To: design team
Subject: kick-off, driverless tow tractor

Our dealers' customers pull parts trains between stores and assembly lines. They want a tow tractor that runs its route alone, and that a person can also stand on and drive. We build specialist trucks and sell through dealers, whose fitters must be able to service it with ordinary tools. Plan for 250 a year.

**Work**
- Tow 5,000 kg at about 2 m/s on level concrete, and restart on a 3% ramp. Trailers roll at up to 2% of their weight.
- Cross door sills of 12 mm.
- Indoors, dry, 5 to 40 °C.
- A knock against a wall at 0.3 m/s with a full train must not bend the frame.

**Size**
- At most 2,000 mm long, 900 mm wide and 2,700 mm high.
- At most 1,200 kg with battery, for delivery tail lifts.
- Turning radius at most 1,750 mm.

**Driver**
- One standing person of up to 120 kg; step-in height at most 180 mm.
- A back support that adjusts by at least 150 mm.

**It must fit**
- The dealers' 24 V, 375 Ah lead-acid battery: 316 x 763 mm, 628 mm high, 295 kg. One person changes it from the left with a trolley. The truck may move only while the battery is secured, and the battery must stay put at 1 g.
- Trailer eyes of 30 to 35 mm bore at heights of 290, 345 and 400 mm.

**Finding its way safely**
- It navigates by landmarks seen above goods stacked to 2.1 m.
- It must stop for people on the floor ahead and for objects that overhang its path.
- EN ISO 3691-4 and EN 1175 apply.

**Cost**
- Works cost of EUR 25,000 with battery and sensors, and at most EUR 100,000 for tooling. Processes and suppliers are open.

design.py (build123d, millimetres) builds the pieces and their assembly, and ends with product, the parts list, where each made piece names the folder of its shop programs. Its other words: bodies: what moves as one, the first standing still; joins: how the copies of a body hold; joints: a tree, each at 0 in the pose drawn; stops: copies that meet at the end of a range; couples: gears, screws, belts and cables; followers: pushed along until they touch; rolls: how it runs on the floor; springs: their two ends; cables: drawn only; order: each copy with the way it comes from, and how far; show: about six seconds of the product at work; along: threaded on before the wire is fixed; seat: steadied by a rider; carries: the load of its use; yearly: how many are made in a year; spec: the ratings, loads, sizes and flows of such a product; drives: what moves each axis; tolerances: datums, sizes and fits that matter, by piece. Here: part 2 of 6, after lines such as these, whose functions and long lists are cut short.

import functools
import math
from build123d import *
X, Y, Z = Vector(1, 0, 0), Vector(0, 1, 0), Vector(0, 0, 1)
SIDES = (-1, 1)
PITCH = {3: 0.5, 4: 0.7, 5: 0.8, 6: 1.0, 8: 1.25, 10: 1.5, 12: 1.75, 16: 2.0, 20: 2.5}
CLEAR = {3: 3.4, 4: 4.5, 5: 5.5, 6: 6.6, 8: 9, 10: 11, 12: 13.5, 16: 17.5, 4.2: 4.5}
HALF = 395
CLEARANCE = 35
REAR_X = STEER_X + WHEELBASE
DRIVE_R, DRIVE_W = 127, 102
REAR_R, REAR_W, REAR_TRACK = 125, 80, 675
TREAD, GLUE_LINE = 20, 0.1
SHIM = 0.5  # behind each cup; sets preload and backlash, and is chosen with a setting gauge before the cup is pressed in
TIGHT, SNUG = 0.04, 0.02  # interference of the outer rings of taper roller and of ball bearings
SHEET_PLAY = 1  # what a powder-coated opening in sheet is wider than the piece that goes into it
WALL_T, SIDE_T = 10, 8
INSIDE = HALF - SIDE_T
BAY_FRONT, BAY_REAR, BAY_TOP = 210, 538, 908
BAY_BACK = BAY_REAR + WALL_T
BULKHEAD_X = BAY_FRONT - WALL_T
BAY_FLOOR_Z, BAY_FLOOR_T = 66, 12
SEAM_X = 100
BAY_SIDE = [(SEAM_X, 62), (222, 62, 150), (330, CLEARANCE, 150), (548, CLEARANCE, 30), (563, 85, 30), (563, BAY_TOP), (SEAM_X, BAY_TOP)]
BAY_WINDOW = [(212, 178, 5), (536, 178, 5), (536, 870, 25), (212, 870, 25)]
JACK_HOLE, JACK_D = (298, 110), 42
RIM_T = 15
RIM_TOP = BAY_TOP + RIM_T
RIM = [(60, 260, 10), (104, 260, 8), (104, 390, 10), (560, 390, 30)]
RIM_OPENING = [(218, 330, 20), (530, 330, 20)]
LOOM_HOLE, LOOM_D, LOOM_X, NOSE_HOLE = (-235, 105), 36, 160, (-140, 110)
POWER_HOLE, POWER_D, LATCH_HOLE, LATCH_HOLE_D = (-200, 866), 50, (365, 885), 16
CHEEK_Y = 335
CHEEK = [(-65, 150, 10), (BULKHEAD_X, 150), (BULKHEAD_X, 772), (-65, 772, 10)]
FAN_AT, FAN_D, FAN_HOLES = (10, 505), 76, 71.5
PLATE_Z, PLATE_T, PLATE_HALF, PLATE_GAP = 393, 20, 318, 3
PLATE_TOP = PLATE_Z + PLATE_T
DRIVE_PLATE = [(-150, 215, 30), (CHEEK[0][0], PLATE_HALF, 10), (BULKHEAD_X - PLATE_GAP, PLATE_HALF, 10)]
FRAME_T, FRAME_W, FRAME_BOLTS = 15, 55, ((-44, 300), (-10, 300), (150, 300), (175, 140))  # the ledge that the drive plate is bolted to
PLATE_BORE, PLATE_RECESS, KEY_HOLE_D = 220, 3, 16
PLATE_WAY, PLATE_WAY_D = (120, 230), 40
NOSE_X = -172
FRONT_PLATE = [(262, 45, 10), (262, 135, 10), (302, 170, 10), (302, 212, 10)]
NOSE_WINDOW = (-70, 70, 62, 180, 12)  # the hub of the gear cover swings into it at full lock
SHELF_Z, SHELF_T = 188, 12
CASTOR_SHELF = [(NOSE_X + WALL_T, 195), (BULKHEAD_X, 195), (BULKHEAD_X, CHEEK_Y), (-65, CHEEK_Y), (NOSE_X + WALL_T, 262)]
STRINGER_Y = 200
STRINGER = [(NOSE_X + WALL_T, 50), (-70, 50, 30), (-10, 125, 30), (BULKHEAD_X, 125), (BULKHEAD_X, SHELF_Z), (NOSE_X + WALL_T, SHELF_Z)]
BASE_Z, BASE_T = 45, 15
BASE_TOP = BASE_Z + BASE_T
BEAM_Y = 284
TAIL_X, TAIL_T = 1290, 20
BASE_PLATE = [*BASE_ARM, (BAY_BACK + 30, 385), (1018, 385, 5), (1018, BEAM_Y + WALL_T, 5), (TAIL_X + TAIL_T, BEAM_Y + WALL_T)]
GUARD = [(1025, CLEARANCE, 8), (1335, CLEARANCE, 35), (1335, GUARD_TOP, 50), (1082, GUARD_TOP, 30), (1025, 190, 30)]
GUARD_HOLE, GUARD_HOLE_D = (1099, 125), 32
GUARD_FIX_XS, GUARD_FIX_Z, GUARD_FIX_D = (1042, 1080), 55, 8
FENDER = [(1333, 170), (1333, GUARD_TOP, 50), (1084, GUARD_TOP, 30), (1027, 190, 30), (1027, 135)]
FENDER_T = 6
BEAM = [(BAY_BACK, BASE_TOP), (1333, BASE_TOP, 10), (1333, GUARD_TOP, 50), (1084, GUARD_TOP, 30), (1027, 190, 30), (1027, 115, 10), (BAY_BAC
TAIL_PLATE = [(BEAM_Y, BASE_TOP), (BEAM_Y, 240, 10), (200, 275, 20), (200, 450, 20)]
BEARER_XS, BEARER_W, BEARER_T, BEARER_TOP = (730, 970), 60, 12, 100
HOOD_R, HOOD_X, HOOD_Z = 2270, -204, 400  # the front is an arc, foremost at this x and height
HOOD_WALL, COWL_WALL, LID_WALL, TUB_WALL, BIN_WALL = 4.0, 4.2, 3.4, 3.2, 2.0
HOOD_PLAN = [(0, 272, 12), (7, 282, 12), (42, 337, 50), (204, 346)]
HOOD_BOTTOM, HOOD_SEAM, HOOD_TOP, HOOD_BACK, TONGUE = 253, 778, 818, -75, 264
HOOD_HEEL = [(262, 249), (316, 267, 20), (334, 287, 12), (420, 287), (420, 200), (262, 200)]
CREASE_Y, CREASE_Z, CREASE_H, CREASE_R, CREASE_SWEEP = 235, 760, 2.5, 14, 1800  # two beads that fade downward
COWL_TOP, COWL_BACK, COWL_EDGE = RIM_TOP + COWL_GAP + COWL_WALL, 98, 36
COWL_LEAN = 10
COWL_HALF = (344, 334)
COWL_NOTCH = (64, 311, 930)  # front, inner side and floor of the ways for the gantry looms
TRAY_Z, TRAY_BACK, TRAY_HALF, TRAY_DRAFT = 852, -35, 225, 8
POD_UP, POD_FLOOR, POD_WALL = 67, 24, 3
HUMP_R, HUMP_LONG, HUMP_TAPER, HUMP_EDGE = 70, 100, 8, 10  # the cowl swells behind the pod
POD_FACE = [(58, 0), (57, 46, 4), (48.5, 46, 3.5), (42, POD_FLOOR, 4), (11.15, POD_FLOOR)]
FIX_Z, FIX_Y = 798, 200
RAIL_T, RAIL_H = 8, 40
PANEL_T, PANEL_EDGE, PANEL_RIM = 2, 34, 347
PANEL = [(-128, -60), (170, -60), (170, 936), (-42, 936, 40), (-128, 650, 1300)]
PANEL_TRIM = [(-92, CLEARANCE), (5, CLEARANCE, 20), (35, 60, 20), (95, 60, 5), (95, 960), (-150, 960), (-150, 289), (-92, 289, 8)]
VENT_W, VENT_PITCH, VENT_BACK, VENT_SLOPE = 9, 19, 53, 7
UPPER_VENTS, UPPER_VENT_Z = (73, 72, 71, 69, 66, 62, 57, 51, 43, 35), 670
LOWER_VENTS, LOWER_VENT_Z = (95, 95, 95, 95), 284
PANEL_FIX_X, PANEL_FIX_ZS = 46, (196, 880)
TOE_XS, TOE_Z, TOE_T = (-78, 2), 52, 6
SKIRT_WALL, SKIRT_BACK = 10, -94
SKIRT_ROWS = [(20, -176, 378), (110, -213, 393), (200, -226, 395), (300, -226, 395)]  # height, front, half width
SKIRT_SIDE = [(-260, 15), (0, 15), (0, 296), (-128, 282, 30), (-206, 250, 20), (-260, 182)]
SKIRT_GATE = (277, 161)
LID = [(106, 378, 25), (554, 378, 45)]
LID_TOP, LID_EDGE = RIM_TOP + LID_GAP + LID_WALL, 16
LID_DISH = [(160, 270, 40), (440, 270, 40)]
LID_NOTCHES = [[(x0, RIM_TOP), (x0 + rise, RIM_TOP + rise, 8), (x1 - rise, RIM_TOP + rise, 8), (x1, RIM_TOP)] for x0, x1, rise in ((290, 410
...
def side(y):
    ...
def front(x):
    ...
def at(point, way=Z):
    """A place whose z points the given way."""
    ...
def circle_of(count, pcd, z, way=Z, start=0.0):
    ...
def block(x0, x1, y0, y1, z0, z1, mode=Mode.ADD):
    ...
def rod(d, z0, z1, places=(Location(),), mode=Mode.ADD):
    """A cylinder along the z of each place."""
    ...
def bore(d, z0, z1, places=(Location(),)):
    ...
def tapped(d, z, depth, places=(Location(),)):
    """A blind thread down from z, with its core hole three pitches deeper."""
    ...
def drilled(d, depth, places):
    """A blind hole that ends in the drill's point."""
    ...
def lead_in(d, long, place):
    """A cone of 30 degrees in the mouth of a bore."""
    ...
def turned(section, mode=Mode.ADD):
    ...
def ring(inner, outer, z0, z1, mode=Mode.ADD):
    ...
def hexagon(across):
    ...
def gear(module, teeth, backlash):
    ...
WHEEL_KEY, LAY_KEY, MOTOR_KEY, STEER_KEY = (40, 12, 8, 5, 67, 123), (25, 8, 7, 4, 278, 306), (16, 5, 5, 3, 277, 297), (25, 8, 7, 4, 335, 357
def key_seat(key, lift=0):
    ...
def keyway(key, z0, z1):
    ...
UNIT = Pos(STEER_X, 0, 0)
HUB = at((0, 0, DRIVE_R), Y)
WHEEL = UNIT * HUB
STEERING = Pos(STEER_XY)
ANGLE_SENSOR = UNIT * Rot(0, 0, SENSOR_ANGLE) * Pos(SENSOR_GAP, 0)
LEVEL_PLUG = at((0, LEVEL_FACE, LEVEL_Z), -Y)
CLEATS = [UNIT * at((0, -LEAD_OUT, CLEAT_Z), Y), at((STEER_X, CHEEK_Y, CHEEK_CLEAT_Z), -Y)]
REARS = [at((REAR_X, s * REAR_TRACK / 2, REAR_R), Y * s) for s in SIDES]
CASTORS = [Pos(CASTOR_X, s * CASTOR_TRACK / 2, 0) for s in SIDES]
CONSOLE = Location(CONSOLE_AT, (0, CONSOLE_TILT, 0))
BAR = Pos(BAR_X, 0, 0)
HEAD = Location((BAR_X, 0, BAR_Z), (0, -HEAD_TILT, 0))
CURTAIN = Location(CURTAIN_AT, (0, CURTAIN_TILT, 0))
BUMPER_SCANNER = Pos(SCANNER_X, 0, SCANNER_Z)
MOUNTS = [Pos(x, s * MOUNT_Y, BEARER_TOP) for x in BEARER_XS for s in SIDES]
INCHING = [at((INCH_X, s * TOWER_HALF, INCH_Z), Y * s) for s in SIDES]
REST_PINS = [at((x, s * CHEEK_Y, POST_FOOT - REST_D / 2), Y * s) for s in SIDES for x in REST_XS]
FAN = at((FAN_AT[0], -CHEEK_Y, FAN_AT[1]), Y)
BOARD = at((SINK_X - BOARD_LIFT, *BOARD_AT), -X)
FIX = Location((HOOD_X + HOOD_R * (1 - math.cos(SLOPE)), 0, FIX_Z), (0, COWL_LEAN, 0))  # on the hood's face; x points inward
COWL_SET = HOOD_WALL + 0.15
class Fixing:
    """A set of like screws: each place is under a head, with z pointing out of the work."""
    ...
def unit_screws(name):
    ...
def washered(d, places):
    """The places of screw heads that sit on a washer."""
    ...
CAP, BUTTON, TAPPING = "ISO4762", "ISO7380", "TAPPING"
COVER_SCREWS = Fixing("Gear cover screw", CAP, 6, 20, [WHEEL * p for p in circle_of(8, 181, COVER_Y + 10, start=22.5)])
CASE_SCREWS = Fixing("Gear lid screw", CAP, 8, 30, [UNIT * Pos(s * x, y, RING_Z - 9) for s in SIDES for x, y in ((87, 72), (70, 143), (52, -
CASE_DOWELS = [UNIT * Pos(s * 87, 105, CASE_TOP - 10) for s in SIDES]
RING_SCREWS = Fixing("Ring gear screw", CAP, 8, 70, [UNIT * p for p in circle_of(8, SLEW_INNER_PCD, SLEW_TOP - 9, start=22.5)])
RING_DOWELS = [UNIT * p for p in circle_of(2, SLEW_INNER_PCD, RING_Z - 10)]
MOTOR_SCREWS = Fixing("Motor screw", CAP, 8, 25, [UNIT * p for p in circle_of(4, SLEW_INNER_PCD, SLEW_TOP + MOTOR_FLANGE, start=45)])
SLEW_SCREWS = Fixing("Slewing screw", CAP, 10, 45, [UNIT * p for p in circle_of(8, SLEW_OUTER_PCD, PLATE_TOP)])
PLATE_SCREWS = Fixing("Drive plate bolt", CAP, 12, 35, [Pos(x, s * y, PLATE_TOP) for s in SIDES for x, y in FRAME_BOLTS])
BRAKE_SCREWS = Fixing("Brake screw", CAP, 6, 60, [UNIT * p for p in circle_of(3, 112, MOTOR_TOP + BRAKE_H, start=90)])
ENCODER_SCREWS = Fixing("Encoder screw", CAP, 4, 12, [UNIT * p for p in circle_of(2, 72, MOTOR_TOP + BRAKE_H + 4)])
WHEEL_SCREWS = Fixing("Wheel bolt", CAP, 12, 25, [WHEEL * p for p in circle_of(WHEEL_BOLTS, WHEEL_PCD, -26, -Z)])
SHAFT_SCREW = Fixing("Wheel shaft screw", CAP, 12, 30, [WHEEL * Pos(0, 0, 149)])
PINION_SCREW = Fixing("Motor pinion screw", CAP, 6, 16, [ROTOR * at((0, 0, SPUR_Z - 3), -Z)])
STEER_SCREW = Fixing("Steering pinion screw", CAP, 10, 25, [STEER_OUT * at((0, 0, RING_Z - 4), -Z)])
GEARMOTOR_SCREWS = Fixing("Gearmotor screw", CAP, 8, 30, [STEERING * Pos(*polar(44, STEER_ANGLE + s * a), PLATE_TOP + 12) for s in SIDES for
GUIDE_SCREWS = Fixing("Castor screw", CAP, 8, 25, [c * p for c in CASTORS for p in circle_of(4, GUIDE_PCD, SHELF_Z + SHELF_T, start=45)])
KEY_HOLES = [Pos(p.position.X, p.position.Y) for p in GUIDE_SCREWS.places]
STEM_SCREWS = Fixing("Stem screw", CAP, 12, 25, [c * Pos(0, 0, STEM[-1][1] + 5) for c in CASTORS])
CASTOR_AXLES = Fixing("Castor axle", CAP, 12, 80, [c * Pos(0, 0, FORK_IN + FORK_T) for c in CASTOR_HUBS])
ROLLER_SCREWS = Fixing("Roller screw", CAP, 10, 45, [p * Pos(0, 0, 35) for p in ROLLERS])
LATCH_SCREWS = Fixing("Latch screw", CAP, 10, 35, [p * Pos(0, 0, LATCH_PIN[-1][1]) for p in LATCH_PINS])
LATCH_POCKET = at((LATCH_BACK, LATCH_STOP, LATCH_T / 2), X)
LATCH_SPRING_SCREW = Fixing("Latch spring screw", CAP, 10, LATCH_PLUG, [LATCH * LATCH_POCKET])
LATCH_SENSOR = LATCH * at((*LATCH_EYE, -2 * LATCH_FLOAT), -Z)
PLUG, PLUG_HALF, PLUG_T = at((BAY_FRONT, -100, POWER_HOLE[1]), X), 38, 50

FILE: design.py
PLUG_SCREWS = Fixing("Plug screw", CAP, 6, 60, [PLUG * Pos(u, 0, PLUG_T) for u in (-35, 15)])
SINK_SCREWS = Fixing("Power panel screw", CAP, 8, 16, [at((SINK_X, s * y, z), -X) for s in SIDES for y, z in ((90, 460), (90, 690))])
LARGE_UNIT_SCREWS = Fixing("Controller screw", CAP, 6, 16, unit_screws("Traction controller"))
UNIT_SCREWS = Fixing("Unit screw", CAP, 5, 16, [p for name in list(UNITS)[1:] for p in unit_screws(name)])
BOARD_POSTS = [BOARD * Pos(u, v, -BOARD_LIFT) for u, v in BOARD_HOLES]
BOARD_SCREWS = Fixing("Board screw", CAP, 3, 6, [p * Pos(0, 0, BOARD_LIFT + 1.6) for p in BOARD_POSTS])
ANGLE_SCREWS = Fixing("Angle sensor screw", CAP, 6, 30, [ANGLE_SENSOR * Pos(0, s * 34, PLATE_TOP) for s in SIDES])
BRACKET_SCREWS = Fixing("Lead bracket screw", CAP, 6, 16, [UNIT * Pos(s * 16, -52, MOTOR_TOP + BRAKE_H + BRACKET_T) for s in SIDES])
CLEAT_SCREWS = Fixing("Cleat screw", CAP, 6, 50, [c * Pos(s * 30, 0, CLEAT_H) for c in CLEATS for s in SIDES])
FAN_SCREWS = Fixing("Fan screw", CAP, 4, 35, [FAN * Pos(s * FAN_HOLES / 2, t * FAN_HOLES / 2, 25) for s in SIDES for t in SIDES])
SKIRT_SCREWS = Fixing("Skirt screw", CAP, 10, 30, [at((NOSE_X + WALL_T, s * y, z), X) for s in SIDES for y, z in ((120, 190), (284, 175))])
BUMPER_SCREWS = Fixing("Bumper screw", CAP, 10, 20, [at((NOSE_X + WALL_T, s * 175, z), X) for s in SIDES for z in (70, 125)])
SCANNER_SCREWS = Fixing("Bumper scanner screw", CAP, 5, 12, [BUMPER_SCANNER * at((SCANNER_DEEP / 2 + SCANNER_GUARD_T, s * 36, z), X) for s in SIDES for z in SCANNER_FIX])
SCANNER_JACKS = [BUMPER_SCANNER * at((SCANNER_DEEP / 2, 0, z), X) for z in SCANNER_FIX]  # set screws that level the scan plane
CURTAIN_SCREWS = Fixing("Curtain scanner screw", BUTTON, 5, 10, [CURTAIN * at((CURTAIN_FIX_X, s * CURTAIN_HALF, z), Y * s) for s in SIDES for z in SCANNER_FIX])
POST_SCREWS = Fixing("Post bolt", CAP, 12, 40, [at((x, s * POST_Y, z), Y * s) for s in SIDES for x in POST_BOLT_XS for z in POST_BOLT_ZS])
LOW_SPACERS = [at((PANEL_FIX_X, s * (CHEEK_Y + WALL_T), PANEL_FIX_ZS[0]), Y * s) for s in SIDES]
HIGH_SPACERS = [at((PANEL_FIX_X, s * POST_Y, PANEL_FIX_ZS[1]), Y * s) for s in SIDES]
PANEL_SCREWS = Fixing("Side panel screw", BUTTON, 8, 12, [at((PANEL_FIX_X, s * HALF, z), Y * s) for s in SIDES for z in PANEL_FIX_ZS])
TOE_SCREWS = Fixing("Toe strip screw", BUTTON, 5, 8, [at((x, s * HALF, TOE_Z), Y * s) for s in SIDES for x in TOE_XS])
HOOD_SCREWS = Fixing("Hood screw", BUTTON, 8, 20, washered(8, [FIX * at((0, s * FIX_Y, 0), -X) for s in SIDES]))
COWL_SPACERS = [Pos(78, s * 225, RIM_TOP) for s in SIDES]
COWL_SCREWS = Fixing("Cowl screw", BUTTON, 5, 12, washered(5, [Pos(p.position.X, p.position.Y, COWL_TOP) for p in COWL_SPACERS]))
LID_SPACERS = [Pos(x, s * 343, RIM_TOP) for s in SIDES for x in (160, 490)]
HOOD_SPACERS = [at((DRIVE_PLATE[0][0], s * 160, PLATE_Z + PLATE_T / 2), -X) for s in SIDES]
POD = Location((TRAY_BACK, 0, TRAY_Z), (0, TRAY_DRAFT, 0)) * at((0, 0, POD_UP), -X)
POD_SCREWS = Fixing("Pod screw", TAPPING, 4.2, 16, [POD * at((s * 28, 0, -COWL_WALL), -Z) for s in SIDES])
HORN = POD * Pos(0, 0, POD_FLOOR)
KNEE_SPACERS = [at((BAY_BACK, s * 320, z), X) for s in SIDES for z in (230, 780)]
KNEE_SCREWS = Fixing("Knee wall screw", BUTTON, 8, 16, [p * Pos(0, 0, KNEE_X - BAY_BACK) for p in KNEE_SPACERS])
FLOOR_SCREWS = Fixing("Floor screw", BUTTON, 8, 20, [Pos(p.position.X, p.position.Y, FLOOR_TOP) for p in MOUNTS])
SILL_SCREWS = Fixing("Sill screw", BUTTON, 5, 12, [at((x, s * (385 + SILL_T), BASE_Z + BASE_T / 2), Y * s) for s in SIDES for x in (SILL_XS[0] + 25, SILL_XS[1] - 25)])
AMPLIFIER = Pos(sum(BEARER_XS) / 2, 0, BASE_TOP)
AMPLIFIER_SCREWS = Fixing("Amplifier screw", CAP, 5, 16, [AMPLIFIER * Pos(s * 48, 0, 6) for s in SIDES])
STRAP = at((BAY_BACK + 60, 0, BASE_Z), -Z)
STRAP_SCREW = Fixing("Strap screw", BUTTON, 5, 12, [STRAP * Pos(0, 0, 3)])
STALK_SCREWS = Fixing("Stalk bolt", CAP, 10, 20, [at((BAY_BACK + STALK_T, s * 45, z), X) for s in SIDES for z in (640, 725)])
CONSOLE_POSTS = [CONSOLE * at((u, s * 59, -CONSOLE_T), -Z) for u in (-150, 30) for s in SIDES]
CONSOLE_SCREWS = Fixing("Console screw", CAP, 8, 25, [p * Pos(0, 0, POST_END + STALK_T) for p in CONSOLE_POSTS])
NECK_SCREWS = Fixing("Neck screw", CAP, 5, 16, [CONSOLE * at((u, s * y, -CONSOLE_T), -Z) for u, y in ((-18, 58), (72, 60)) for s in SIDES])
BAR_SENSOR_SCREWS = Fixing("Handlebar sensor screw", CAP, 4, 12, [at((BAR_X, s * STOP_Y, LEVER_Z - 14), -Z) for s in SIDES])
HEAD_SCREWS = Fixing("Head screw", TAPPING, 4.2, 16, [HEAD * at((x, y, z - HEAD_WALL), -Z) for x, y, z in HEAD_POSTS])
BAR_SCREW = Fixing("Cross bar screw", CAP, 8, 16, [BAR * Pos(0, 0, BAR_Z + 24)])
DISPLAY = CONSOLE * Pos(DISPLAY_X, 0, 0)
SPLITTER, SPLITTER_H = CONSOLE * at((-80, 0, -CONSOLE_T), -Z), 26
SPLITTER_SCREWS = Fixing("Splitter screw", CAP, 4, 10, [SPLITTER * Pos(0, s * 40, 5) for s in SIDES])
SCREEN = at((BOX_XS[0], *SCREEN_AT), -X)
TOWER_SCREWS = Fixing("Tower bolt", CAP, 12, 25, [at((TAIL_X - TOWER_WALL_T, s * 160, z), -X) for s in SIDES for z in (320, 415)])
HITCH_SCREWS = Fixing("Hitch bolt", CAP, 16, 35, washered(16, [at((TAIL_X + TAIL_T + HITCH_T, s * 70, z), X) for s in SIDES for z in (HITCH_LEVELS[0], HITCH_LEVELS[2])]))
DETENT = at((0, 0, HITCH_T / 2), Y)
HITCH_HANDLE, HITCH_EYE = (at((0, 0, z), Y) for z in (HANDLE_D / 2, ROPE_EYE))
FACE_SCREWS = Fixing("Tower panel screw", BUTTON, 5, 12,
                     washered(5, [at((FACE_X, s * FACE_FIX_Y, z), -X) for s in SIDES for z in (FACE_FIX_Z, *(top - 25 for top in TOWER_SHELF_ZS))]))
INCH_SCREWS = Fixing("Inching pod screw", BUTTON, 4, 16, [p * Pos(0, s * 14, 10) for p in INCHING for s in SIDES])
JUNCTION = at((TAIL_X - TOWER_WALL_T, SHELF_WAY[1], 540), -X)
JUNCTION_SCREWS = Fixing("Junction box screw", CAP, 5, 12, [JUNCTION * Pos(s * 40, 0, 6) for s in SIDES])
RELEASE_SCREWS = Fixing("Release head screw", BUTTON, 5, 10, [Pos(SEAT_ROD_X, s * 16, SEAT_Z + SEAT_T) for s in SIDES])
GAS_SCREWS = Fixing("Gas spring screw", CAP, 5, 10, [Pos(SEAT_ROD_X, s * 28, TOWER_SHELF_ZS[1] + 5) for s in SIDES])
POLE_CLAMPS = [Pos(POLE_X, POLE_Y, z) for z in POLE_CLAMP_ZS]
POLE_SCREWS = Fixing("Pole clamp screw", BUTTON, 6, 16, [c * at((TOWER_BACK - POLE_X, s * 25, 0), X) for c in POLE_CLAMPS for s in SIDES])
BACK_SCREWS = Fixing("Crossbox screw", BUTTON, 5, 10, [at((BOX_XS[1] - 17, s * 240, z), way) for z, way in zip(BOX_ZS, (-Z, Z)) for s in SIDES])
CLINCH_NUTS = [p * at((0, 0, -2 * BOX_T - play), -Z) for p, play in zip(BACK_SCREWS.places, (0, 0, SHEET_PLAY, SHEET_PLAY))]
COMPUTER = at((BOX_XS[1], 0, 1622), X)
COMPUTER_SCREWS = Fixing("Computer screw", CAP, 6, 12, [COMPUTER * at((s * 110, t * 40, -BOX_T), -Z) for s in SIDES for t in SIDES])
SAFETY = at((BOX_XS[1] - BOX_T, -215, 1582), -X)
SWITCH = at((BOX_XS[1] - BOX_T, 215, 1582), -X)
BOX_UNIT_SCREWS = Fixing("Crossbox unit screw", BUTTON, 5, 10, [p * at((s * 40, 0, -BOX_T), -Z) for p in (SAFETY, SWITCH) for s in SIDES])
LIDAR_FOOT_SCREWS = Fixing("Lidar bracket screw", CAP, 8, 12, [Pos(x, s * 72, CROWN_Z + LIDAR_T) for s in SIDES for x in (168, 218)])
LIDAR_JACKS = [Pos(x, s * 82, CROWN_Z) for s in SIDES for x in (181, 205)]  # set screws that level the lidar
LIDAR_SCREWS = Fixing("Lidar screw", BUTTON, 6, 12, [at((POST_XS[1], s * 35, z), X) for s in SIDES for z in (2275, 2345)])
SPOT_SCREW = Fixing("Blue spot screw", CAP, 8, 20, [Pos(122, 0, CROWN_Z + LIDAR_T + 6)])


# ======================================================================== Chassis

def make_front_bulkhead():
    with BuildPart() as part:
        extrude(front(BULKHEAD_X) * oblong(-INSIDE, INSIDE, BAY_FLOOR_Z, BAY_TOP), WALL_T, dir=X)
        ways = ((LOOM_HOLE, LOOM_D), (POWER_HOLE, POWER_D), (LATCH_HOLE, LATCH_HOLE_D))
        extrude([front(BULKHEAD_X) * disc(*spot, d) for spot, d in ways], WALL_T, dir=X, mode=Mode.SUBTRACT)
        for fixing in (ROLLER_SCREWS, SINK_SCREWS, PLUG_SCREWS, LATCH_SCREWS):
            fixing.thread()
        bore(12, -1, WALL_T, [LATCH_SENSOR])
    return part.part


def make_rear_bulkhead():
    with BuildPart() as part:
        extrude(front(BAY_REAR) * outline(paired([(INSIDE, BASE_TOP), (INSIDE, BAY_TOP)])), WALL_T, dir=X)
        extrude(front(BAY_REAR) * disc(*LOOM_HOLE, LOOM_D), WALL_T, dir=X, mode=Mode.SUBTRACT)
        for fixing in (ROLLER_SCREWS, STALK_SCREWS):
            fixing.thread()
        bore(8, 0, -WALL_T, KNEE_SPACERS)
    return part.part


def make_bay_side_left():
    with BuildPart() as part:
        extrude(strip([(SEAM_X, -CHEEK_Y - WALL_T - 1), (SEAM_X, -HALF, 20), (600, -HALF)], SIDE_T), 1000, dir=Z)
        extrude(side(-HALF) * outline(BAY_SIDE), 80, dir=Y, mode=Mode.INTERSECT)
        extrude([side(-HALF) * outline(BAY_WINDOW), side(-HALF) * disc(*JACK_HOLE, JACK_D)], SIDE_T, dir=Y, mode=Mode.SUBTRACT)
    return part.part


def make_bay_side_right():
    left = make_bay_side_left()
    with BuildPart() as part:
        mirror(left, about=Plane.XZ)
    return part.part


def make_bay_floor():
    with BuildPart() as part:
        extrude(level(BAY_FLOOR_Z) * oblong(BAY_FRONT, BAY_REAR, -INSIDE, INSIDE), BAY_FLOOR_T, dir=Z)
        bore(30, 0, BAY_FLOOR_T, [Pos((BAY_FRONT + BAY_REAR) / 2, s * 150, BAY_FLOOR_Z) for s in SIDES])  # drains
    return part.part


def make_bay_rim():
    with BuildPart() as part:
        extrude(level(BAY_TOP) * outline(both(RIM)), RIM_T, dir=Z)
        extrude(level(BAY_TOP) * outline(both(RIM_OPENING)), RIM_T, dir=Z, mode=Mode.SUBTRACT)
        bore(5, 0, -RIM_T, COWL_SPACERS + LID_SPACERS)
    return part.part


def make_cheek():
    """Carries a gantry post; drawn as the left one."""
    with BuildPart() as part:
        extrude(side(-CHEEK_Y) * outline(CHEEK), WALL_T, dir=-Y)
        bore(FAN_D, 0, -WALL_T, [FAN])
        POST_SCREWS.clear()
        FAN_SCREWS.thread()
        bore(CLEAT_SCREWS.d, 0, WALL_T, [at((p.position.X, -CHEEK_Y, CHEEK_CLEAT_Z), -Y) for p in CLEAT_SCREWS.places[2:]])
        bore(REST_D, 0, WALL_T, REST_PINS[:2])
        bore(8, 0, -WALL_T, LOW_SPACERS)
    return part.part


def make_drive_frame():
    """Welded from below to bulkhead and cheeks, so that the drive plate lies flat on it; it is cut away over the castors."""
    nose = CHEEK[0][0]
    with BuildPart() as part:
        extrude(level(PLATE_Z) * oblong(nose, BULKHEAD_X, -CHEEK_Y, CHEEK_Y), FRAME_T, dir=-Z)
        extrude(level(PLATE_Z) * oblong(nose - FRAME_W, BULKHEAD_X - FRAME_W, FRAME_W - CHEEK_Y, CHEEK_Y - FRAME_W, 20), FRAME_T, dir=-Z, mode=Mode.SUBTRACT)
        bore(SLEW_D + 16, PLATE_Z - FRAME_T, PLATE_Z, [UNIT])
        bore(GUIDE_PCD + KEY_HOLE_D, PLATE_Z - FRAME_T, PLATE_Z, [Pos(CASTOR_X, s * CASTOR_TRACK / 2) for s in SIDES])
        PLATE_SCREWS.thread()
    return part.part


def make_drive_plate():
    """Bolted in, and never welded: the slewing bearing's seat and the bores of gearmotor and angle sensor are cut in one set-up."""
    with BuildPart() as part:
        extrude(level(PLATE_Z) * outline(both(DRIVE_PLATE)), PLATE_T, dir=Z)
        bore(PLATE_BORE, PLATE_Z, PLATE_TOP, [UNIT])
        bore(SLEW_D + 0.05, PLATE_Z, SLEW_TOP, [UNIT])
        lead_in(SLEW_D + 0.05, 1, UNIT * at((0, 0, PLATE_Z), -Z))
        bore(GEARHEAD_NOSE, PLATE_Z, PLATE_TOP, [STEERING])
        bore(SENSOR_PILOT, PLATE_Z, PLATE_TOP, [ANGLE_SENSOR])
        bore(PLATE_WAY_D, PLATE_Z, PLATE_TOP, [Pos(PLATE_WAY[0], s * PLATE_WAY[1]) for s in SIDES])
        bore(KEY_HOLE_D, PLATE_Z, PLATE_TOP, KEY_HOLES)
        for fixing in (SLEW_SCREWS, ANGLE_SCREWS, PLATE_SCREWS):
            fixing.clear()
        GEARMOTOR_SCREWS.thread()
        tapped(5, 0, 10, HOOD_SPACERS)
    return part.part


def make_front_plate():
    with BuildPart() as part:
        extrude(front(NOSE_X) * outline(paired(FRONT_PLATE)), WALL_T, dir=X)
        extrude([front(NOSE_X) * oblong(*NOSE_WINDOW), front(NOSE_X) * disc(*NOSE_HOLE, 30)], WALL_T, dir=X, mode=Mode.SUBTRACT)
        SKIRT_SCREWS.clear()
        BUMPER_SCREWS.clear()
    return part.part


def make_stringer():
    """Leads a blow on the bumper back to the bulkhead; drawn as the left one."""
    with BuildPart() as part:
        extrude(side(-STRINGER_Y) * outline(STRINGER), WALL_T, dir=-Y)
    return part.part


def make_castor_shelf():
    """Drawn as the right one."""
    with BuildPart() as part:
        extrude(level(SHELF_Z) * outline(CASTOR_SHELF), SHELF_T, dir=Z)
        bore(GUIDE_SEAT, SHELF_Z, SHELF_Z + SHELF_T, CASTORS[1:])
        bore(LOOM_D, SHELF_Z, SHELF_Z + SHELF_T, [Pos(LOOM_X, -LOOM_HOLE[0])])
        GUIDE_SCREWS.clear()
    return part.part


def make_cover_rail():
    """Takes the screws of hood and cowl; x points into the drive compartment."""
    face = COWL_SET + COWL_WALL
    with BuildPart() as part:
        extrude(level(-RAIL_H / 2) * strip([(230, CHEEK_Y), (110, CHEEK_Y, 20), (face, 235, 20), (face, -235, 20), (110, -CHEEK_Y, 20), (230, -CHEEK_Y)], RAIL_T), RAIL_H, dir=Z)
        HOOD_SCREWS.thread(FIX)
    return part.part


def make_base_plate():
    with BuildPart() as part:
        extrude(level(BASE_Z) * outline(both(BASE_PLATE)), BASE_T, dir=Z)
        AMPLIFIER_SCREWS.thread()
        STRAP_SCREW.thread()
        SILL_SCREWS.blind(SILL_T)
    return part.part


def make_beam():
    """Runs under the platform and rises to the wheel arch; drawn as the left one."""
    with BuildPart() as part:
        extrude(side(-BEAM_Y) * outline(BEAM), WALL_T, dir=-Y)
        bore(AXLE_SEATS[0], -60, 0, REARS[:1])
    return part.part


def make_bearer():
    """Spans the beams and takes two floor mounts; its top is z = 0."""
    with BuildPart() as part:
        extrude(oblong(-BEARER_W / 2, BEARER_W / 2, -BEAM_Y, BEAM_Y), BEARER_T, dir=-Z)
        bore(8, 0, -BEARER_T, [Pos(0, s * MOUNT_Y) for s in SIDES])
    return part.part


def make_panel_rail():
    """Backs the foot of the tower panel against the driver's heels."""
    with BuildPart() as part:
        extrude(front(FACE_X + FACE_T) * outline(paired(PANEL_RAIL)), PANEL_RAIL_T, dir=X)
        FACE_SCREWS.thread()
    return part.part


def make_tail_plate():
    with BuildPart() as part:
        extrude(front(TAIL_X) * outline(paired(TAIL_PLATE)), TAIL_T, dir=X)
        TOWER_SCREWS.thread()
        HITCH_SCREWS.thread()
    return part.part


def make_fender():
    with BuildPart() as part:
        extrude(side(-INSIDE) * strip(FENDER, FENDER_T), INSIDE - BEAM_Y - WALL_T, dir=Y)
    return part.part


def make_wheel_guard():
    with BuildPart() as part:
        extrude(side(-HALF) * outline(GUARD), SIDE_T, dir=Y)
        extrude([side(-HALF) * disc(*GUARD_HOLE, GUARD_HOLE_D), side(-HALF) * disc(REAR_X, REAR_R, AXLE_SEATS[1])], SIDE_T, dir=Y, mode=Mode.SUBTRACT)
        bore(GUARD_FIX_D, 0, SIDE_T, [at((x, -HALF, GUARD_FIX_Z), Y) for x in GUARD_FIX_XS])
    return part.part


# ======================================================================== Covers

@functools.cache
def hood_body(inset):
    axis = Axis((HOOD_X + HOOD_R, 0, HOOD_Z), Y)
    peak, ridge = math.degrees(math.asin((CREASE_Z - HOOD_Z) / HOOD_R)), HOOD_X - CREASE_H + CREASE_R
    crease = Axis(Vertex(ridge + CREASE_SWEEP, 0, HOOD_Z).rotate(axis, peak).center(), Y)
    with BuildPart() as part:
        revolve((Pos(HOOD_X, 0, HOOD_Z) * outline(both(HOOD_PLAN), inset)).rotate(axis, -7), axis, 21)
        for s in SIDES:
            revolve((level(HOOD_Z) * disc(ridge, s * CREASE_Y, 2 * (CREASE_R - inset))).rotate(axis, peak).rotate(crease, -8), crease, 13)
    return part.part


def make_hood():
    outer, inner = hood_body(0), hood_body(HOOD_WALL)
    with BuildPart() as part:
        add(outer)
        add(inner, mode=Mode.SUBTRACT)
        block(-300, HOOD_BACK, -HALF, HALF, HOOD_BOTTOM, HOOD_TOP, Mode.INTERSECT)
        extrude([front(-300) * oblong(s * TONGUE, s * 420, HOOD_SEAM, 900, 12) for s in SIDES], 300, dir=X, mode=Mode.SUBTRACT)
        extrude([front(-300) * outline([(s * p[0], *p[1:]) for p in HOOD_HEEL]) for s in SIDES], 300, dir=X, mode=Mode.SUBTRACT)
        HOOD_SCREWS.clear()
    return part.part


@functools.cache
def tray_body(grown):
    with BuildPart() as part:
        extrude(level(TRAY_Z - grown) * outline(both([(-300, TRAY_HALF), (TRAY_BACK, TRAY_HALF, 45)]), -grown * (1 - math.tan(math.radians(TRAY_DRAFT)))), 150, taper=-TRAY_DRAFT)
        fillet([e for e in part.faces().sort_by(Axis.Z)[0].edges() if e.center().X > -290], 8 + grown)
    return part.part


@functools.cache
def cowl_body(inset):
    lean, tray = math.radians(COWL_LEAN), tray_body(inset)

    def plan(z):
        x = FIX.position.X + (COWL_SET + inset) / math.cos(lean) - inset + (z - FIX_Z) * math.tan(lean)
        half = COWL_HALF[0] + (COWL_HALF[1] - COWL_HALF[0]) * (z - HOOD_SEAM) / (COWL_TOP - HOOD_SEAM)
        return level(z) * outline(both([(x, half - 64, 45), (x + 38, half, 50), (200, half)]), inset)

    with BuildPart() as part:
        loft([plan(740), plan(COWL_TOP - inset)], ruled=True)
        fillet([e for e in part.faces().sort_by(Axis.Z)[-1].edges() if e.center().X < 180], COWL_EDGE - inset)
        add(tray, mode=Mode.SUBTRACT)
        inside = [e for f in part.faces(Select.LAST) if tray.distance_to(f.position_at(0.5, 0.5)) < 1e-3 and all(tray.distance_to(v) < 1e-3 for v in f.vertices()) for e in f.edges()]
        fillet([e for e in inside if sum(e.is_same(other) for other in inside) == 1], 10 - inset)
        wall, taper = -inset * math.cos(math.radians(TRAY_DRAFT)), math.tan(math.radians(HUMP_TAPER))
        radius = HUMP_R - inset * (1 + taper)
        hump = [(0, wall), (radius, wall, HUMP_EDGE - inset), (radius - HUMP_LONG * taper, wall - HUMP_LONG), (0, wall - HUMP_LONG)]
        revolve(POD * Plane.XZ.location * outline(hump), Axis(POD.position, POD.z_axis.direction))
    return part.part

def make_cowl():
    outer, inner = cowl_body(0), cowl_body(COWL_WALL)
    notch_x, notch_y, notch_z = COWL_NOTCH
    with BuildPart() as part:
        add(outer)
        add(inner, mode=Mode.SUBTRACT)
        block(-300, COWL_BACK, -HALF, HALF, HOOD_SEAM + 2, 1000, Mode.INTERSECT)
        for fixing in (HOOD_SCREWS, COWL_SCREWS, POD_SCREWS):
            fixing.clear()
        extrude([level(notch_z) * oblong(notch_x, 150, s * notch_y, s * 380, 12) for s in SIDES], 50, dir=Z, mode=Mode.SUBTRACT)
        bore(8, 1, -COWL_WALL - 1, [POD])
    return part.part


def make_horn_pod():
    """The round housing that stands out in the cowl's tray."""
    with BuildPart() as part:
        revolve(Plane.XZ * strip([(POD_FACE[0][0] + 0.02, -1), *POD_FACE[1:]], POD_WALL), Axis.Z)
        split(bisect_by=Plane.XY)
        for p in POD_SCREWS.seen(POD):
            loft([level(z) * disc(p.position.X, p.position.Y, d) for z, d in ((0, 8.6), (POD_FLOOR - 1, 9.2))])
            loft([level(z) * disc(p.position.X, p.position.Y, d) for z, d in ((0, 3.3), (POD_FLOOR - POD_WALL, 2.9))], mode=Mode.SUBTRACT)
    return part.part


@functools.cache
def panel_body(inset):
    with BuildPart() as part:
        extrude(side(inset - HALF) * outline(PANEL, inset), 80 - inset, dir=Y)
        fillet([e for e in part.faces().sort_by(Axis.Y)[0].edges() if e.center().X < 150 and e.center().Z > 0], PANEL_EDGE - inset)
    return part.part


def vents():
    """The corners (x, z) of each louvre slot."""
    rise, half = math.tan(math.radians(VENT_SLOPE)), VENT_W / 2
    rows = [(z0 + k * VENT_PITCH, long) for z0, longs in ((UPPER_VENT_Z, UPPER_VENTS), (LOWER_VENT_Z, LOWER_VENTS)) for k, long in enumerate(longs)]
    return [[(VENT_BACK - u, z - u * rise + v, 3) for u, v in ((0, -half), (0, half), (long, half), (long, -half))] for z, long in rows]


def make_side_panel_left():
    outer, inner = panel_body(0), panel_body(PANEL_T)
    with BuildPart() as part:
        add(outer)
        add(inner, mode=Mode.SUBTRACT)
        extrude(outline([(-200, -400), (200, -400), (200, -POST_Y - 2), (-62, -POST_Y - 2), (-75, -PANEL_RIM), (-200, -PANEL_RIM)]), 1000, dir=Z, mode=Mode.INTERSECT)
        extrude(side(-400) * outline(PANEL_TRIM), 100, dir=Y, mode=Mode.INTERSECT)
        extrude([side(-400) * outline(slot) for slot in vents()], 10, dir=Y, mode=Mode.SUBTRACT)
        PANEL_SCREWS.clear()
        TOE_SCREWS.clear()
    return part.part


def make_side_panel_right():
    left = make_side_panel_left()
    with BuildPart() as part:
        mirror(left, about=Plane.XZ)
    return part.part


def make_toe_strip():
    """Stiffens the foot of a side panel; drawn as the left one."""
    with BuildPart() as part:
        extrude(side(PANEL_T - HALF) * oblong(TOE_XS[0] - 10, TOE_XS[1] + 10, TOE_Z - 13, TOE_Z + 13, 4), TOE_T, dir=Y)
        TOE_SCREWS.thread()
    return part.part


@functools.cache
def skirt_body(inset):
    with BuildPart() as part:
        loft([level(z) * outline(both([(x, 0.78 * half, 70), (x / 2 - 22, half - 3, 60), (-20, half + 1.5)]), inset) for z, x, half in SKIRT_ROWS])
        extrude(side(-420) * outline(SKIRT_SIDE, inset), 840, dir=Y, mode=Mode.INTERSECT)
    return part.part


def skirt_envelope():
    outer = skirt_body(0)
    with BuildPart() as part:
        add(outer)
        extrude(side(-420) * outline([(-300, CLEARANCE + 7), (SKIRT_BACK, CLEARANCE), (SKIRT_BACK, 320), (-300, 320)]), 840, dir=Y, mode=Mode.INTERSECT)
    return part.part


def skirt_blank():
    outer, inner = skirt_envelope(), skirt_body(SKIRT_WALL)
    half, high = SKIRT_GATE
    with BuildPart() as part:
        add(outer)
        add(inner, mode=Mode.SUBTRACT)
        extrude(Pos(HOOD_X, 0, 228) * outline(both([(2, 280, 50), (42, 339, 50), (204, 349)])), 100, dir=Z, mode=Mode.SUBTRACT)
        loft([front(x) * oblong(-half - g, half + g, -50, high + g, 12) for x, g in ((-250, 0), (-80, 6))], ruled=True, mode=Mode.SUBTRACT)
        with BuildPart(mode=Mode.PRIVATE) as bosses:
            with Locations(*[p * Pos(0, 0, -WALL_T - 22) for p in SKIRT_SCREWS.places]):
                Cone(16, 13, 44)
        add(bosses.part)
    return part.part


def make_skirt():
    blank = skirt_blank()
    with BuildPart() as part:
        add(blank)
        SKIRT_SCREWS.blind(WALL_T)
    return part.part


@functools.cache
def lid_body(inset):
    top = LID_TOP - inset
    with BuildPart() as part:
        extrude(level(RIM_TOP - 10) * outline(both(LID), inset), top - RIM_TOP + 10, taper=5)
        fillet(part.faces().sort_by(Axis.Z)[-1].edges(), LID_EDGE - inset)
        loft([level(top + dz) * outline(both(LID_DISH), g - 0.27 * inset) for dz, g in ((-DISH_DEEP, 14), (4, -7))], ruled=True, mode=Mode.SUBTRACT)
        for z, radius in ((top, 20 - inset), (top - DISH_DEEP, 16 + inset)):
            fillet([e for e in part.edges().filter_by_position(Axis.Z, z - 0.01, z + 0.01) if abs(e.center().Y) < 280 and 150 < e.center().X < 450], radius)
    return part.part


def make_battery_lid():
    """Lifts by a finger notch in either side off four magnetic catches, for the battery plug and the cells."""
    outer, inner = lid_body(0), lid_body(LID_WALL)
    with BuildPart() as part:
        add(outer)
        add(inner, mode=Mode.SUBTRACT)
        split(bisect_by=level(RIM_TOP + 2))
        extrude([side(0) * outline(notch) for notch in LID_NOTCHES], HALF, both=True, mode=Mode.SUBTRACT)
    return part.part


def make_lid_tube():
    """Bonded under the lid's dish; a load on the lid sets its ends down on the rim."""
    half, (x0, x1) = LID_TUBE / 2, LID_TUBE_XS
    with BuildPart() as part:
        extrude(front(x0) * (oblong(-half, half, -half, half) - oblong(*(LID_TUBE_WALL - half, half - LID_TUBE_WALL) * 2)), x1 - x0, dir=X)
    return part.part


# ======================================================================== Bumper

def bumper_line():
    """The band's outer face: one arc between two short straight ends."""
    sweep, centre = math.radians(70), BUMPER_X + BUMPER_R
    tip = centre - BUMPER_R / math.cos(sweep)
    x = NOSE_X - 3
    return [(x, (x - tip) / math.tan(sweep)), (tip, 0, BUMPER_R), (x, (tip - x) / math.tan(sweep))]


def make_bumper_band():
    with BuildPart() as part:
        extrude(level(CLEARANCE) * strip(bumper_line(), BUMPER_T), BUMPER_TOP - BUMPER_T - CLEARANCE, dir=Z)
        extrude(front(BUMPER_X - 5) * oblong(-14, 14, 82, 128, 5), 20, dir=X, mode=Mode.SUBTRACT)
    return part.part


def make_bumper_top():
    rear = SCANNER_X + SCANNER_DEEP / 2 + SCANNER_GUARD_T
    with BuildPart() as part:
        extrude(level(BUMPER_TOP - BUMPER_T) * outline(bumper_line(), 1), BUMPER_T, dir=Z)
        extrude(level(BUMPER_TOP) * outline(both([(SCANNER_X - 56, 58, 22), (rear - 12, 58, 3), (rear - 12, 76), (rear, 76)])), BUMPER_T, dir=-Z, mode=Mode.SUBTRACT)
    return part.part


def make_bumper_back():
    half = line_of(corners(bumper_line(), BUMPER_T, False), False).intersect(Plane.YZ.offset(NOSE_X - WALL_T))
    half = max(v.Y for v in half.vertices())
    with BuildPart() as part:
        extrude(front(NOSE_X) * oblong(-half, half, BASE_Z, BUMPER_TOP - BUMPER_T), WALL_T, dir=-X)
        extrude([front(NOSE_X) * oblong(*SCANNER_WINDOW), front(NOSE_X) * disc(*NOSE_HOLE, 30)], WALL_T, dir=-X, mode=Mode.SUBTRACT)
        BUMPER_SCREWS.thread()
    return part.part


def make_scanner_guard():
    rear, top = SCANNER_X + SCANNER_DEEP / 2 + SCANNER_GUARD_T, SCANNER_Z + SCANNER_H + 8
    with BuildPart() as part:
        extrude(side(-75) * strip([(rear, SCANNER_Z), (rear, top, 11.5), (SCANNER_X - 55, top)], SCANNER_GUARD_T), 150, dir=Y)
        extrude(outline(both([(SCANNER_X - 55, 45, 30), (rear - 40, 75, 20), (rear + 1, 75)])), 300, dir=Z, mode=Mode.INTERSECT)
        extrude(front(rear) * disc(0, 105, 20), SCANNER_GUARD_T, dir=-X, mode=Mode.SUBTRACT)
        SCANNER_SCREWS.clear()
        bore(5, 0, SCANNER_GUARD_T, SCANNER_JACKS)
    return part.part


# ======================================================================== Drive unit

def throat(rows):
    return [Pos(0, (y0 + y1) / 2, z) * oval(-half, half, (y1 - y0) / 2) for z, y0, y1, half in rows]


def housing_body(stock=0):
    """The casting's outside. Its parting is x = 0; stock is left on the two machined faces."""
    lean = math.tan(math.radians(CAST_DRAFT)) * 110
    with BuildPart() as part:
        extrude(level(CASE_Z) * outline(swapped([(CASE[0][0] - 1, 0), *CASE, (CASE[-1][0] + 1, 0), *both(CASE)[len(CASE):]])), CASE_TOP + 2 * stock - CASE_Z, dir=Z)
        extrude(side(-80) * outline([(-110, CASE_Z + lean), (0, CASE_Z), (110, CASE_Z + lean), (110, 200), (-110, 200)]), 300, dir=Y, mode=Mode.SUBTRACT)
        with BuildPart(mode=Mode.PRIVATE) as drum:
            rod(2 * DRUM_R, DRUM_Y, COVER_Y + 2 * stock, [HUB])
            extrude(outline([(-110, DRUM_Y + lean), (0, DRUM_Y), (110, DRUM_Y + lean), (110, 0), (-110, 0)]), 300, dir=Z, mode=Mode.SUBTRACT)
        add(drum.part)
        revolve(HUB * Plane.XZ.location * outline([(0, HUB_Y - 1.5), (42, HUB_Y), (46, 48), (56, DRUM_Y + 4), (0, DRUM_Y + 4)]), Axis(HUB.position, Y))
        loft(throat(THROAT), ruled=True)
    return part.part


def housing_room():
    """What the core forms."""
    with BuildPart() as part:
        extrude(level(CASE_Z + CASE_FLOOR) * outline(swapped(both(CASE_ROOM))), 60, dir=Z)
        fillet(part.faces().sort_by(Axis.Z)[0].edges(), 4)
        revolve(HUB * Plane.XZ.location * outline([(0, DRUM_Y + 11), (85, DRUM_Y + 11, 6), (85, 117), (REGISTER_R - CAST_STOCK, 120), (REGISTER_R - CAST_STOCK, 150), (0, 150)]),
            Axis(HUB.position, Y))
        rod(54, -20, 80, [HUB])
        rod(36, 200, CASE_TOP, [Pos(0, LAY_Y)])
        loft(throat(THROAT_ROOM), ruled=True)
    return part.part


# diameter, from, to, length of the lead-in
HUB_BORES = {"register": (2 * REGISTER_R, COVER_Y, 117, 2), "relief": (69, 80, 36, 0), "bearing seat": (68 - TIGHT, 36, 16 - SHIM, 0.85), "shoulder": (ABUTMENTS["Wheel"][1], 16, SEAL_Y, 0),
             "seal seat": (62, HUB_Y - 1, SEAL_Y, 2)}
LAY_BORES = {"relief": (48, CASE_Z + CASE_FLOOR + 1, LOWER_SEAT_Z + 16, 0), "bearing seat": (47 - TIGHT, LOWER_SEAT_Z + 16, LOWER_SEAT_Z - SHIM, 0.85),
             "passage of the pinion": (42, LOWER_SEAT_Z, 204.5, 0)}
OIL_WAYS = [Pos(s * OIL_WAY_X, LAY_Y, THROAT_ROOM[0][0] + 8) for s in SIDES]


def make_gear_housing():
    """Takes 1.3 l of SAE 80W-90 up to the level plug: the spur wheel dips by 5, and two oil ways pass the lower bearing."""
    body, room = housing_body(), housing_room()
    with BuildPart() as part:
        add(body)
        add(room, mode=Mode.SUBTRACT)
        for place, bores in ((HUB, HUB_BORES), (Pos(0, LAY_Y), LAY_BORES)):
            for d, mouth, floor, long in bores.values():
                bore(d, mouth, floor, [place])
                if long:
                    lead_in(d, long, place * at((0, 0, mouth), Z * (mouth - floor) / abs(mouth - floor)))
        bore(OIL_WAY_D, 0, -OIL_WAY_DEEP, OIL_WAYS)
        bore(23, CASE_TOP, CASE_Z + 6)
        bore(LEVEL_SPOT, 0, 5, [LEVEL_PLUG])
        bore(12, 0, -24, [LEVEL_PLUG])
        COVER_SCREWS.blind(10, UNIT)
        CASE_SCREWS.blind(GEAR_LID_T - 9, UNIT)
        bore(8, 10, -2, [UNIT.inverse() * p for p in CASE_DOWELS])
    return part.part


GREASE_ROOM = (37, 19.5)  # diameter and depth; it also lets a puller reach behind the cup
RING_TAP = (18, 20.5)  # depth of the thread and of its core hole, which stops short of the oil


def make_gear_lid():
    """Faced on both sides. Closes the spur case, on liquid sealant, and carries the upper bearing, which is packed with grease above a Nilos ring."""
    mouths, lay = [Pos(p.position.X, p.position.Y, RING_Z) for p in RING_SCREWS.seen(UNIT)], at((0, LAY_Y, CASE_TOP), -Z)
    with BuildPart() as part:
        extrude(level(CASE_TOP) * outline(swapped(both(GEAR_LID))), GEAR_LID_T, dir=Z)
        bore(NOSE_D, CASE_TOP, RING_Z)
        lead_in(NOSE_D, 2, Pos(0, 0, RING_Z))
        bore(42 - TIGHT, 0, -15 - SHIM, [lay])
        lead_in(42 - TIGHT, 1, lay)
        bore(GREASE_ROOM[0], 0, -GREASE_ROOM[1], [lay])
        CASE_SCREWS.clear(UNIT)
        bore(15, 0, 9, CASE_SCREWS.seen(UNIT))
        bore(8, 0, -RING_TAP[0], mouths)
        drilled(8 - PITCH[8], RING_TAP[1], mouths)
        bore(8, 0, 40, [UNIT.inverse() * p for p in CASE_DOWELS])
        bore(8, 10, -2, [UNIT.inverse() * p for p in RING_DOWELS])
        bore(10, CASE_TOP, RING_Z, [Pos(0, BREATHER_Y)])
    return part.part


def make_gear_cover():
    with BuildPart() as part:
        turned(GEAR_COVER)
        ring(2 * COVER_GROOVE[0], 200, *COVER_GROOVE[1:], Mode.SUBTRACT)
        bore(CLEAR[6], 0, -10, COVER_SCREWS.seen(WHEEL))
        bore(10, 120, 141, [Pos(0, 70)])
    return part.part


def make_wheel_shaft():
    with BuildPart() as part:
        turned(WHEEL_SHAFT)
        key_seat(WHEEL_KEY)
        bore(12, -13, -26, WHEEL_SCREWS.seen(WHEEL))
        SHAFT_SCREW.blind(5.5, WHEEL)
    return part.part


def sleeve(bore_d, outside, length):
    """The half section of a spacer, with lead-ins."""
    r, big = bore_d / 2, outside / 2
    return [(r + 0.4, 0), (big - 0.4, 0), (big, 0.4), (big, length - 0.4), (big - 0.4, length), (r + 0.4, length), (r, length - 0.4), (r, 0.4)]


CROWN_SPACER, LAY_SPACER = sleeve(40.3, 48, 29), sleeve(25.3, 32, SPUR_Z - LOWER_SEAT_Z - 15)
END_WASHER = sleeve(13, ABUTMENTS["Cover"][0], 5)
AXLE_SLEEVES = {"inner": sleeve(25.2, 32, 8.5), "middle": sleeve(25.2, 32, 39), "outer": sleeve(25.2, 32, 15.5)}


def spun(section):
    with BuildPart() as part:
        turned(section)
    return part.part


def make_crown_spacer():
    return spun(CROWN_SPACER)


def make_pinion_spacer():
    return spun(LAY_SPACER)


def make_end_washer():
    return spun(END_WASHER)


def spur(section, module, teeth, backlash, key=None):
    top = max(z for _, z in section)
    with BuildPart() as part:
        turned(section)
        extrude(gear(module, teeth, backlash), top, dir=Z, mode=Mode.INTERSECT)
        if key:
            keyway(key, 0, top)
    return part.part


def make_spur_wheel():
    return spur(SPUR_WHEEL, SPUR_M, WHEEL_TEETH, SPUR_BACKLASH, LAY_KEY)


def make_motor_pinion():
    return spur(MOTOR_PINION, SPUR_M, PINION_TEETH, SPUR_BACKLASH, MOTOR_KEY)


def make_steering_pinion():
    return spur(STEER_PINION, RING_M, STEER_TEETH, RING_BACKLASH, STEER_KEY)


def make_ring_gear():
    toothed = spur(RING_GEAR, RING_M, RING_TEETH, RING_BACKLASH)
    with BuildPart() as part:
        add(toothed)
        RING_SCREWS.clear(UNIT * Pos(0, 0, RING_Z))
        bore(8, 0, SLEW_Z - RING_Z, circle_of(len(RING_DOWELS), SLEW_INNER_PCD, 0))
    return part.part


def make_wheel_centre():
    with BuildPart() as part:
        turned(WHEEL_CENTRE)
        WHEEL_SCREWS.clear(WHEEL)
    return part.part


def tyre(radius, width):
    """Solid rubber of 80 Shore A, vulcanised on to the wheel centre."""
    return [(radius - TREAD, 1 - width / 2), (radius, 3 - width / 2, 5), (radius, width / 2 - 3, 5), (radius - TREAD, width / 2 - 1)]


def make_drive_tyre():
    return spun(tyre(DRIVE_R, DRIVE_W))


def make_lead_bracket():
    """Stands on the brake and holds the leads on the steering axis."""
    foot = MOTOR_TOP + BRAKE_H
    with BuildPart() as part:
        extrude(front(-CLEAT_HALF) * strip([(-LEAD_OUT - 36, foot), (-LEAD_OUT, foot, 11.5), (-LEAD_OUT, CLEAT_Z + CLEAT_LONG / 2)], BRACKET_T), 2 * CLEAT_HALF, dir=X)
        BRACKET_SCREWS.clear(UNIT)
        CLEAT_SCREWS.thread(UNIT)
    return part.part


def make_power_plate():
    """The heat sink of the controllers."""
    with BuildPart() as part:
        extrude(front(SINK_X) * oblong(-SINK_HALF, SINK_HALF, *SINK_ZS, 10), SINK_T, dir=X)
        SINK_SCREWS.clear()
        for fixing in (LARGE_UNIT_SCREWS, UNIT_SCREWS):
            fixing.thread()
        bore(3, 0, -SINK_T, BOARD_POSTS)
    return part.part


def make_interface_board():
    with BuildPart() as part:
        extrude(oblong(-BOARD_SIZE[0] / 2, BOARD_SIZE[0] / 2, -BOARD_SIZE[1] / 2, BOARD_SIZE[1] / 2), 1.6, dir=Z)
        bore(3.2, 0, -2, BOARD_SCREWS.seen(BOARD))
    return part.part


# ======================================================================== Rear wheels, castors and battery bay

def make_rear_wheel_centre():
    with BuildPart() as part:
        turned(REAR_CENTRE)
        for s in SIDES:
            turned([(p[0], s * p[1], *p[2:]) for p in REAR_RECESS], Mode.SUBTRACT)
        ring(40, 2 * CLIP_GROOVE[0], *CLIP_GROOVE[1:], Mode.SUBTRACT)
    return part.part


def make_rear_tyre():
    return spun(tyre(REAR_R, REAR_W))


AXLE_KEY, AXLE_KEY_DEEP = 14, 8  # the hexagon socket ends within the head; its drilled hole takes the broach's chips


def make_rear_axle():
    """Carried at both ends, in wheel guard and beam, and drawn up by a lock nut M20 x 1.5 while a hexagon key holds it."""
    with BuildPart() as part:
        turned(AXLE)
        ring(AXLE_RELIEF[0], 30, *AXLE_RELIEF[1:], Mode.SUBTRACT)
        drilled(AXLE_KEY + 0.2, AXLE_KEY_DEEP + 0.5, [Pos(0, 0, AXLE[-1][1])])
        extrude(level(AXLE[-1][1]) * hexagon(AXLE_KEY), AXLE_KEY_DEEP, dir=-Z, mode=Mode.SUBTRACT)
    return part.part


def make_inner_axle_sleeve():
    return spun(AXLE_SLEEVES["inner"])


def make_middle_axle_sleeve():
    return spun(AXLE_SLEEVES["middle"])


def make_outer_axle_sleeve():
    return spun(AXLE_SLEEVES["outer"])


def make_castor_fork():
    """Bent from flat bar."""
    half = FORK_IN + FORK_T
    with BuildPart() as part:
        extrude(front(FORK_XS[0]) * strip([(half, FORK_FOOT), (half, FORK_TOP, FORK_BEND), (-half, FORK_TOP, FORK_BEND), (-half, FORK_FOOT)], FORK_T), FORK_XS[1] - FORK_XS[0], dir=X)
        bore(SPIGOT_D, FORK_TOP - FORK_T - 1, FORK_TOP)
        bore(12.5, -40, 40, [at((TRAIL, 0, CASTOR_R), Y)])
    return part.part


def make_castor_stem():
    with BuildPart() as part:
        turned(STEM)
        STEM_SCREWS.blind(5, CASTORS[0])
    return part.part


def make_castor_guide():
    with BuildPart() as part:
        turned(GUIDE)
        bore(8, -SHELF_T, -SHELF_T - 15, GUIDE_SCREWS.seen(CASTORS[0]))
    return part.part


def coil(wire, outer, fitted_length, **_):
    with BuildPart() as part:
        ring(outer - 2 * wire, outer, 0, fitted_length)
    return part.part


def make_castor_spring():
    return coil(**CASTOR_SPRING)


def make_battery_roller():
    return spun(ROLLER)


def make_roller_pin():
    return spun(ROLLER_PIN)


def make_battery_keeper():
    """Holds the tray down; the right one carries a sensor, M18 x 1, that sees the tray's end wall when the battery is home."""
    with BuildPart() as part:
        extrude(outline(both([(0, INSIDE - KEEPER_Y), (-KEEPER_OUT, INSIDE - KEEPER_Y, 10)])), KEEPER_T, dir=Z)
        bore(18, 0, KEEPER_T, [Pos(*TRAY_EYE)])
    return part.part


def make_battery_latch():
    """A strut from the tray's notch to its pivot: the battery's push holds it down. The tray lifts it by its ramp on the way in,
    and it covers its sensor, above the arch in its underside, only when it has dropped."""
    half, r = LATCH_STOP * math.sin(math.radians(LATCH_LIFT / 2)), LATCH_PIN_D / 2 + 0.15
    slot = Rot(0, 0, -LATCH_LIFT / 2) * Pos(0, LATCH_STOP) * oblong(-half - r + 0.15, half + r - 0.15, -r - 0.1, r, r)
    with BuildPart() as part:
        extrude(outline(PAWL), LATCH_T, dir=Z)
        bore(LATCH_PIN_D, 0, LATCH_T)
        extrude(slot, LATCH_T, dir=Z, mode=Mode.SUBTRACT)
        bore(10, 0, -LATCH_PLUG - 2 * PITCH[10], [LATCH_POCKET])
        bore(10 - PITCH[10], 0, PIN_R - LATCH_BACK, [LATCH_POCKET])
        bore(8, 0, LATCH_T, [Pos(*LATCH_KNOB)])
    return part.part


def make_latch_pin():
    """One is the pawl's pivot; the other stands in its slot, as both its stops and the seat of its spring."""
    return spun(LATCH_PIN)


def make_latch_spring():
    return coil(**LATCH_SPRING)


def make_battery_stop():
    """Bars the foot of the right window, so that the battery leaves only to the left."""
    with BuildPart() as part:
        extrude(side(INSIDE) * oblong(BAY_FRONT, BAY_REAR, *END_STOP_ZS), WALL_T, dir=-Y)
    return part.part


# ======================================================================== Platform

def make_knee_wall():
    with BuildPart() as part:
        extrude(strip([(560, -KNEE_HALF), (KNEE_X, -KNEE_HALF, 12), (KNEE_X, KNEE_HALF, 12), (560, KNEE_HALF)], KNEE_T), 1000, dir=Z)
        extrude(side(-400) * outline(KNEE_SIDE), 800, dir=Y, mode=Mode.INTERSECT)
        extrude(front(KNEE_X) * oblong(-BEAM_Y - 14, BEAM_Y + 14, 0, 130, 6), KNEE_T, dir=-X, mode=Mode.SUBTRACT)
        KNEE_SCREWS.clear()
    return part.part
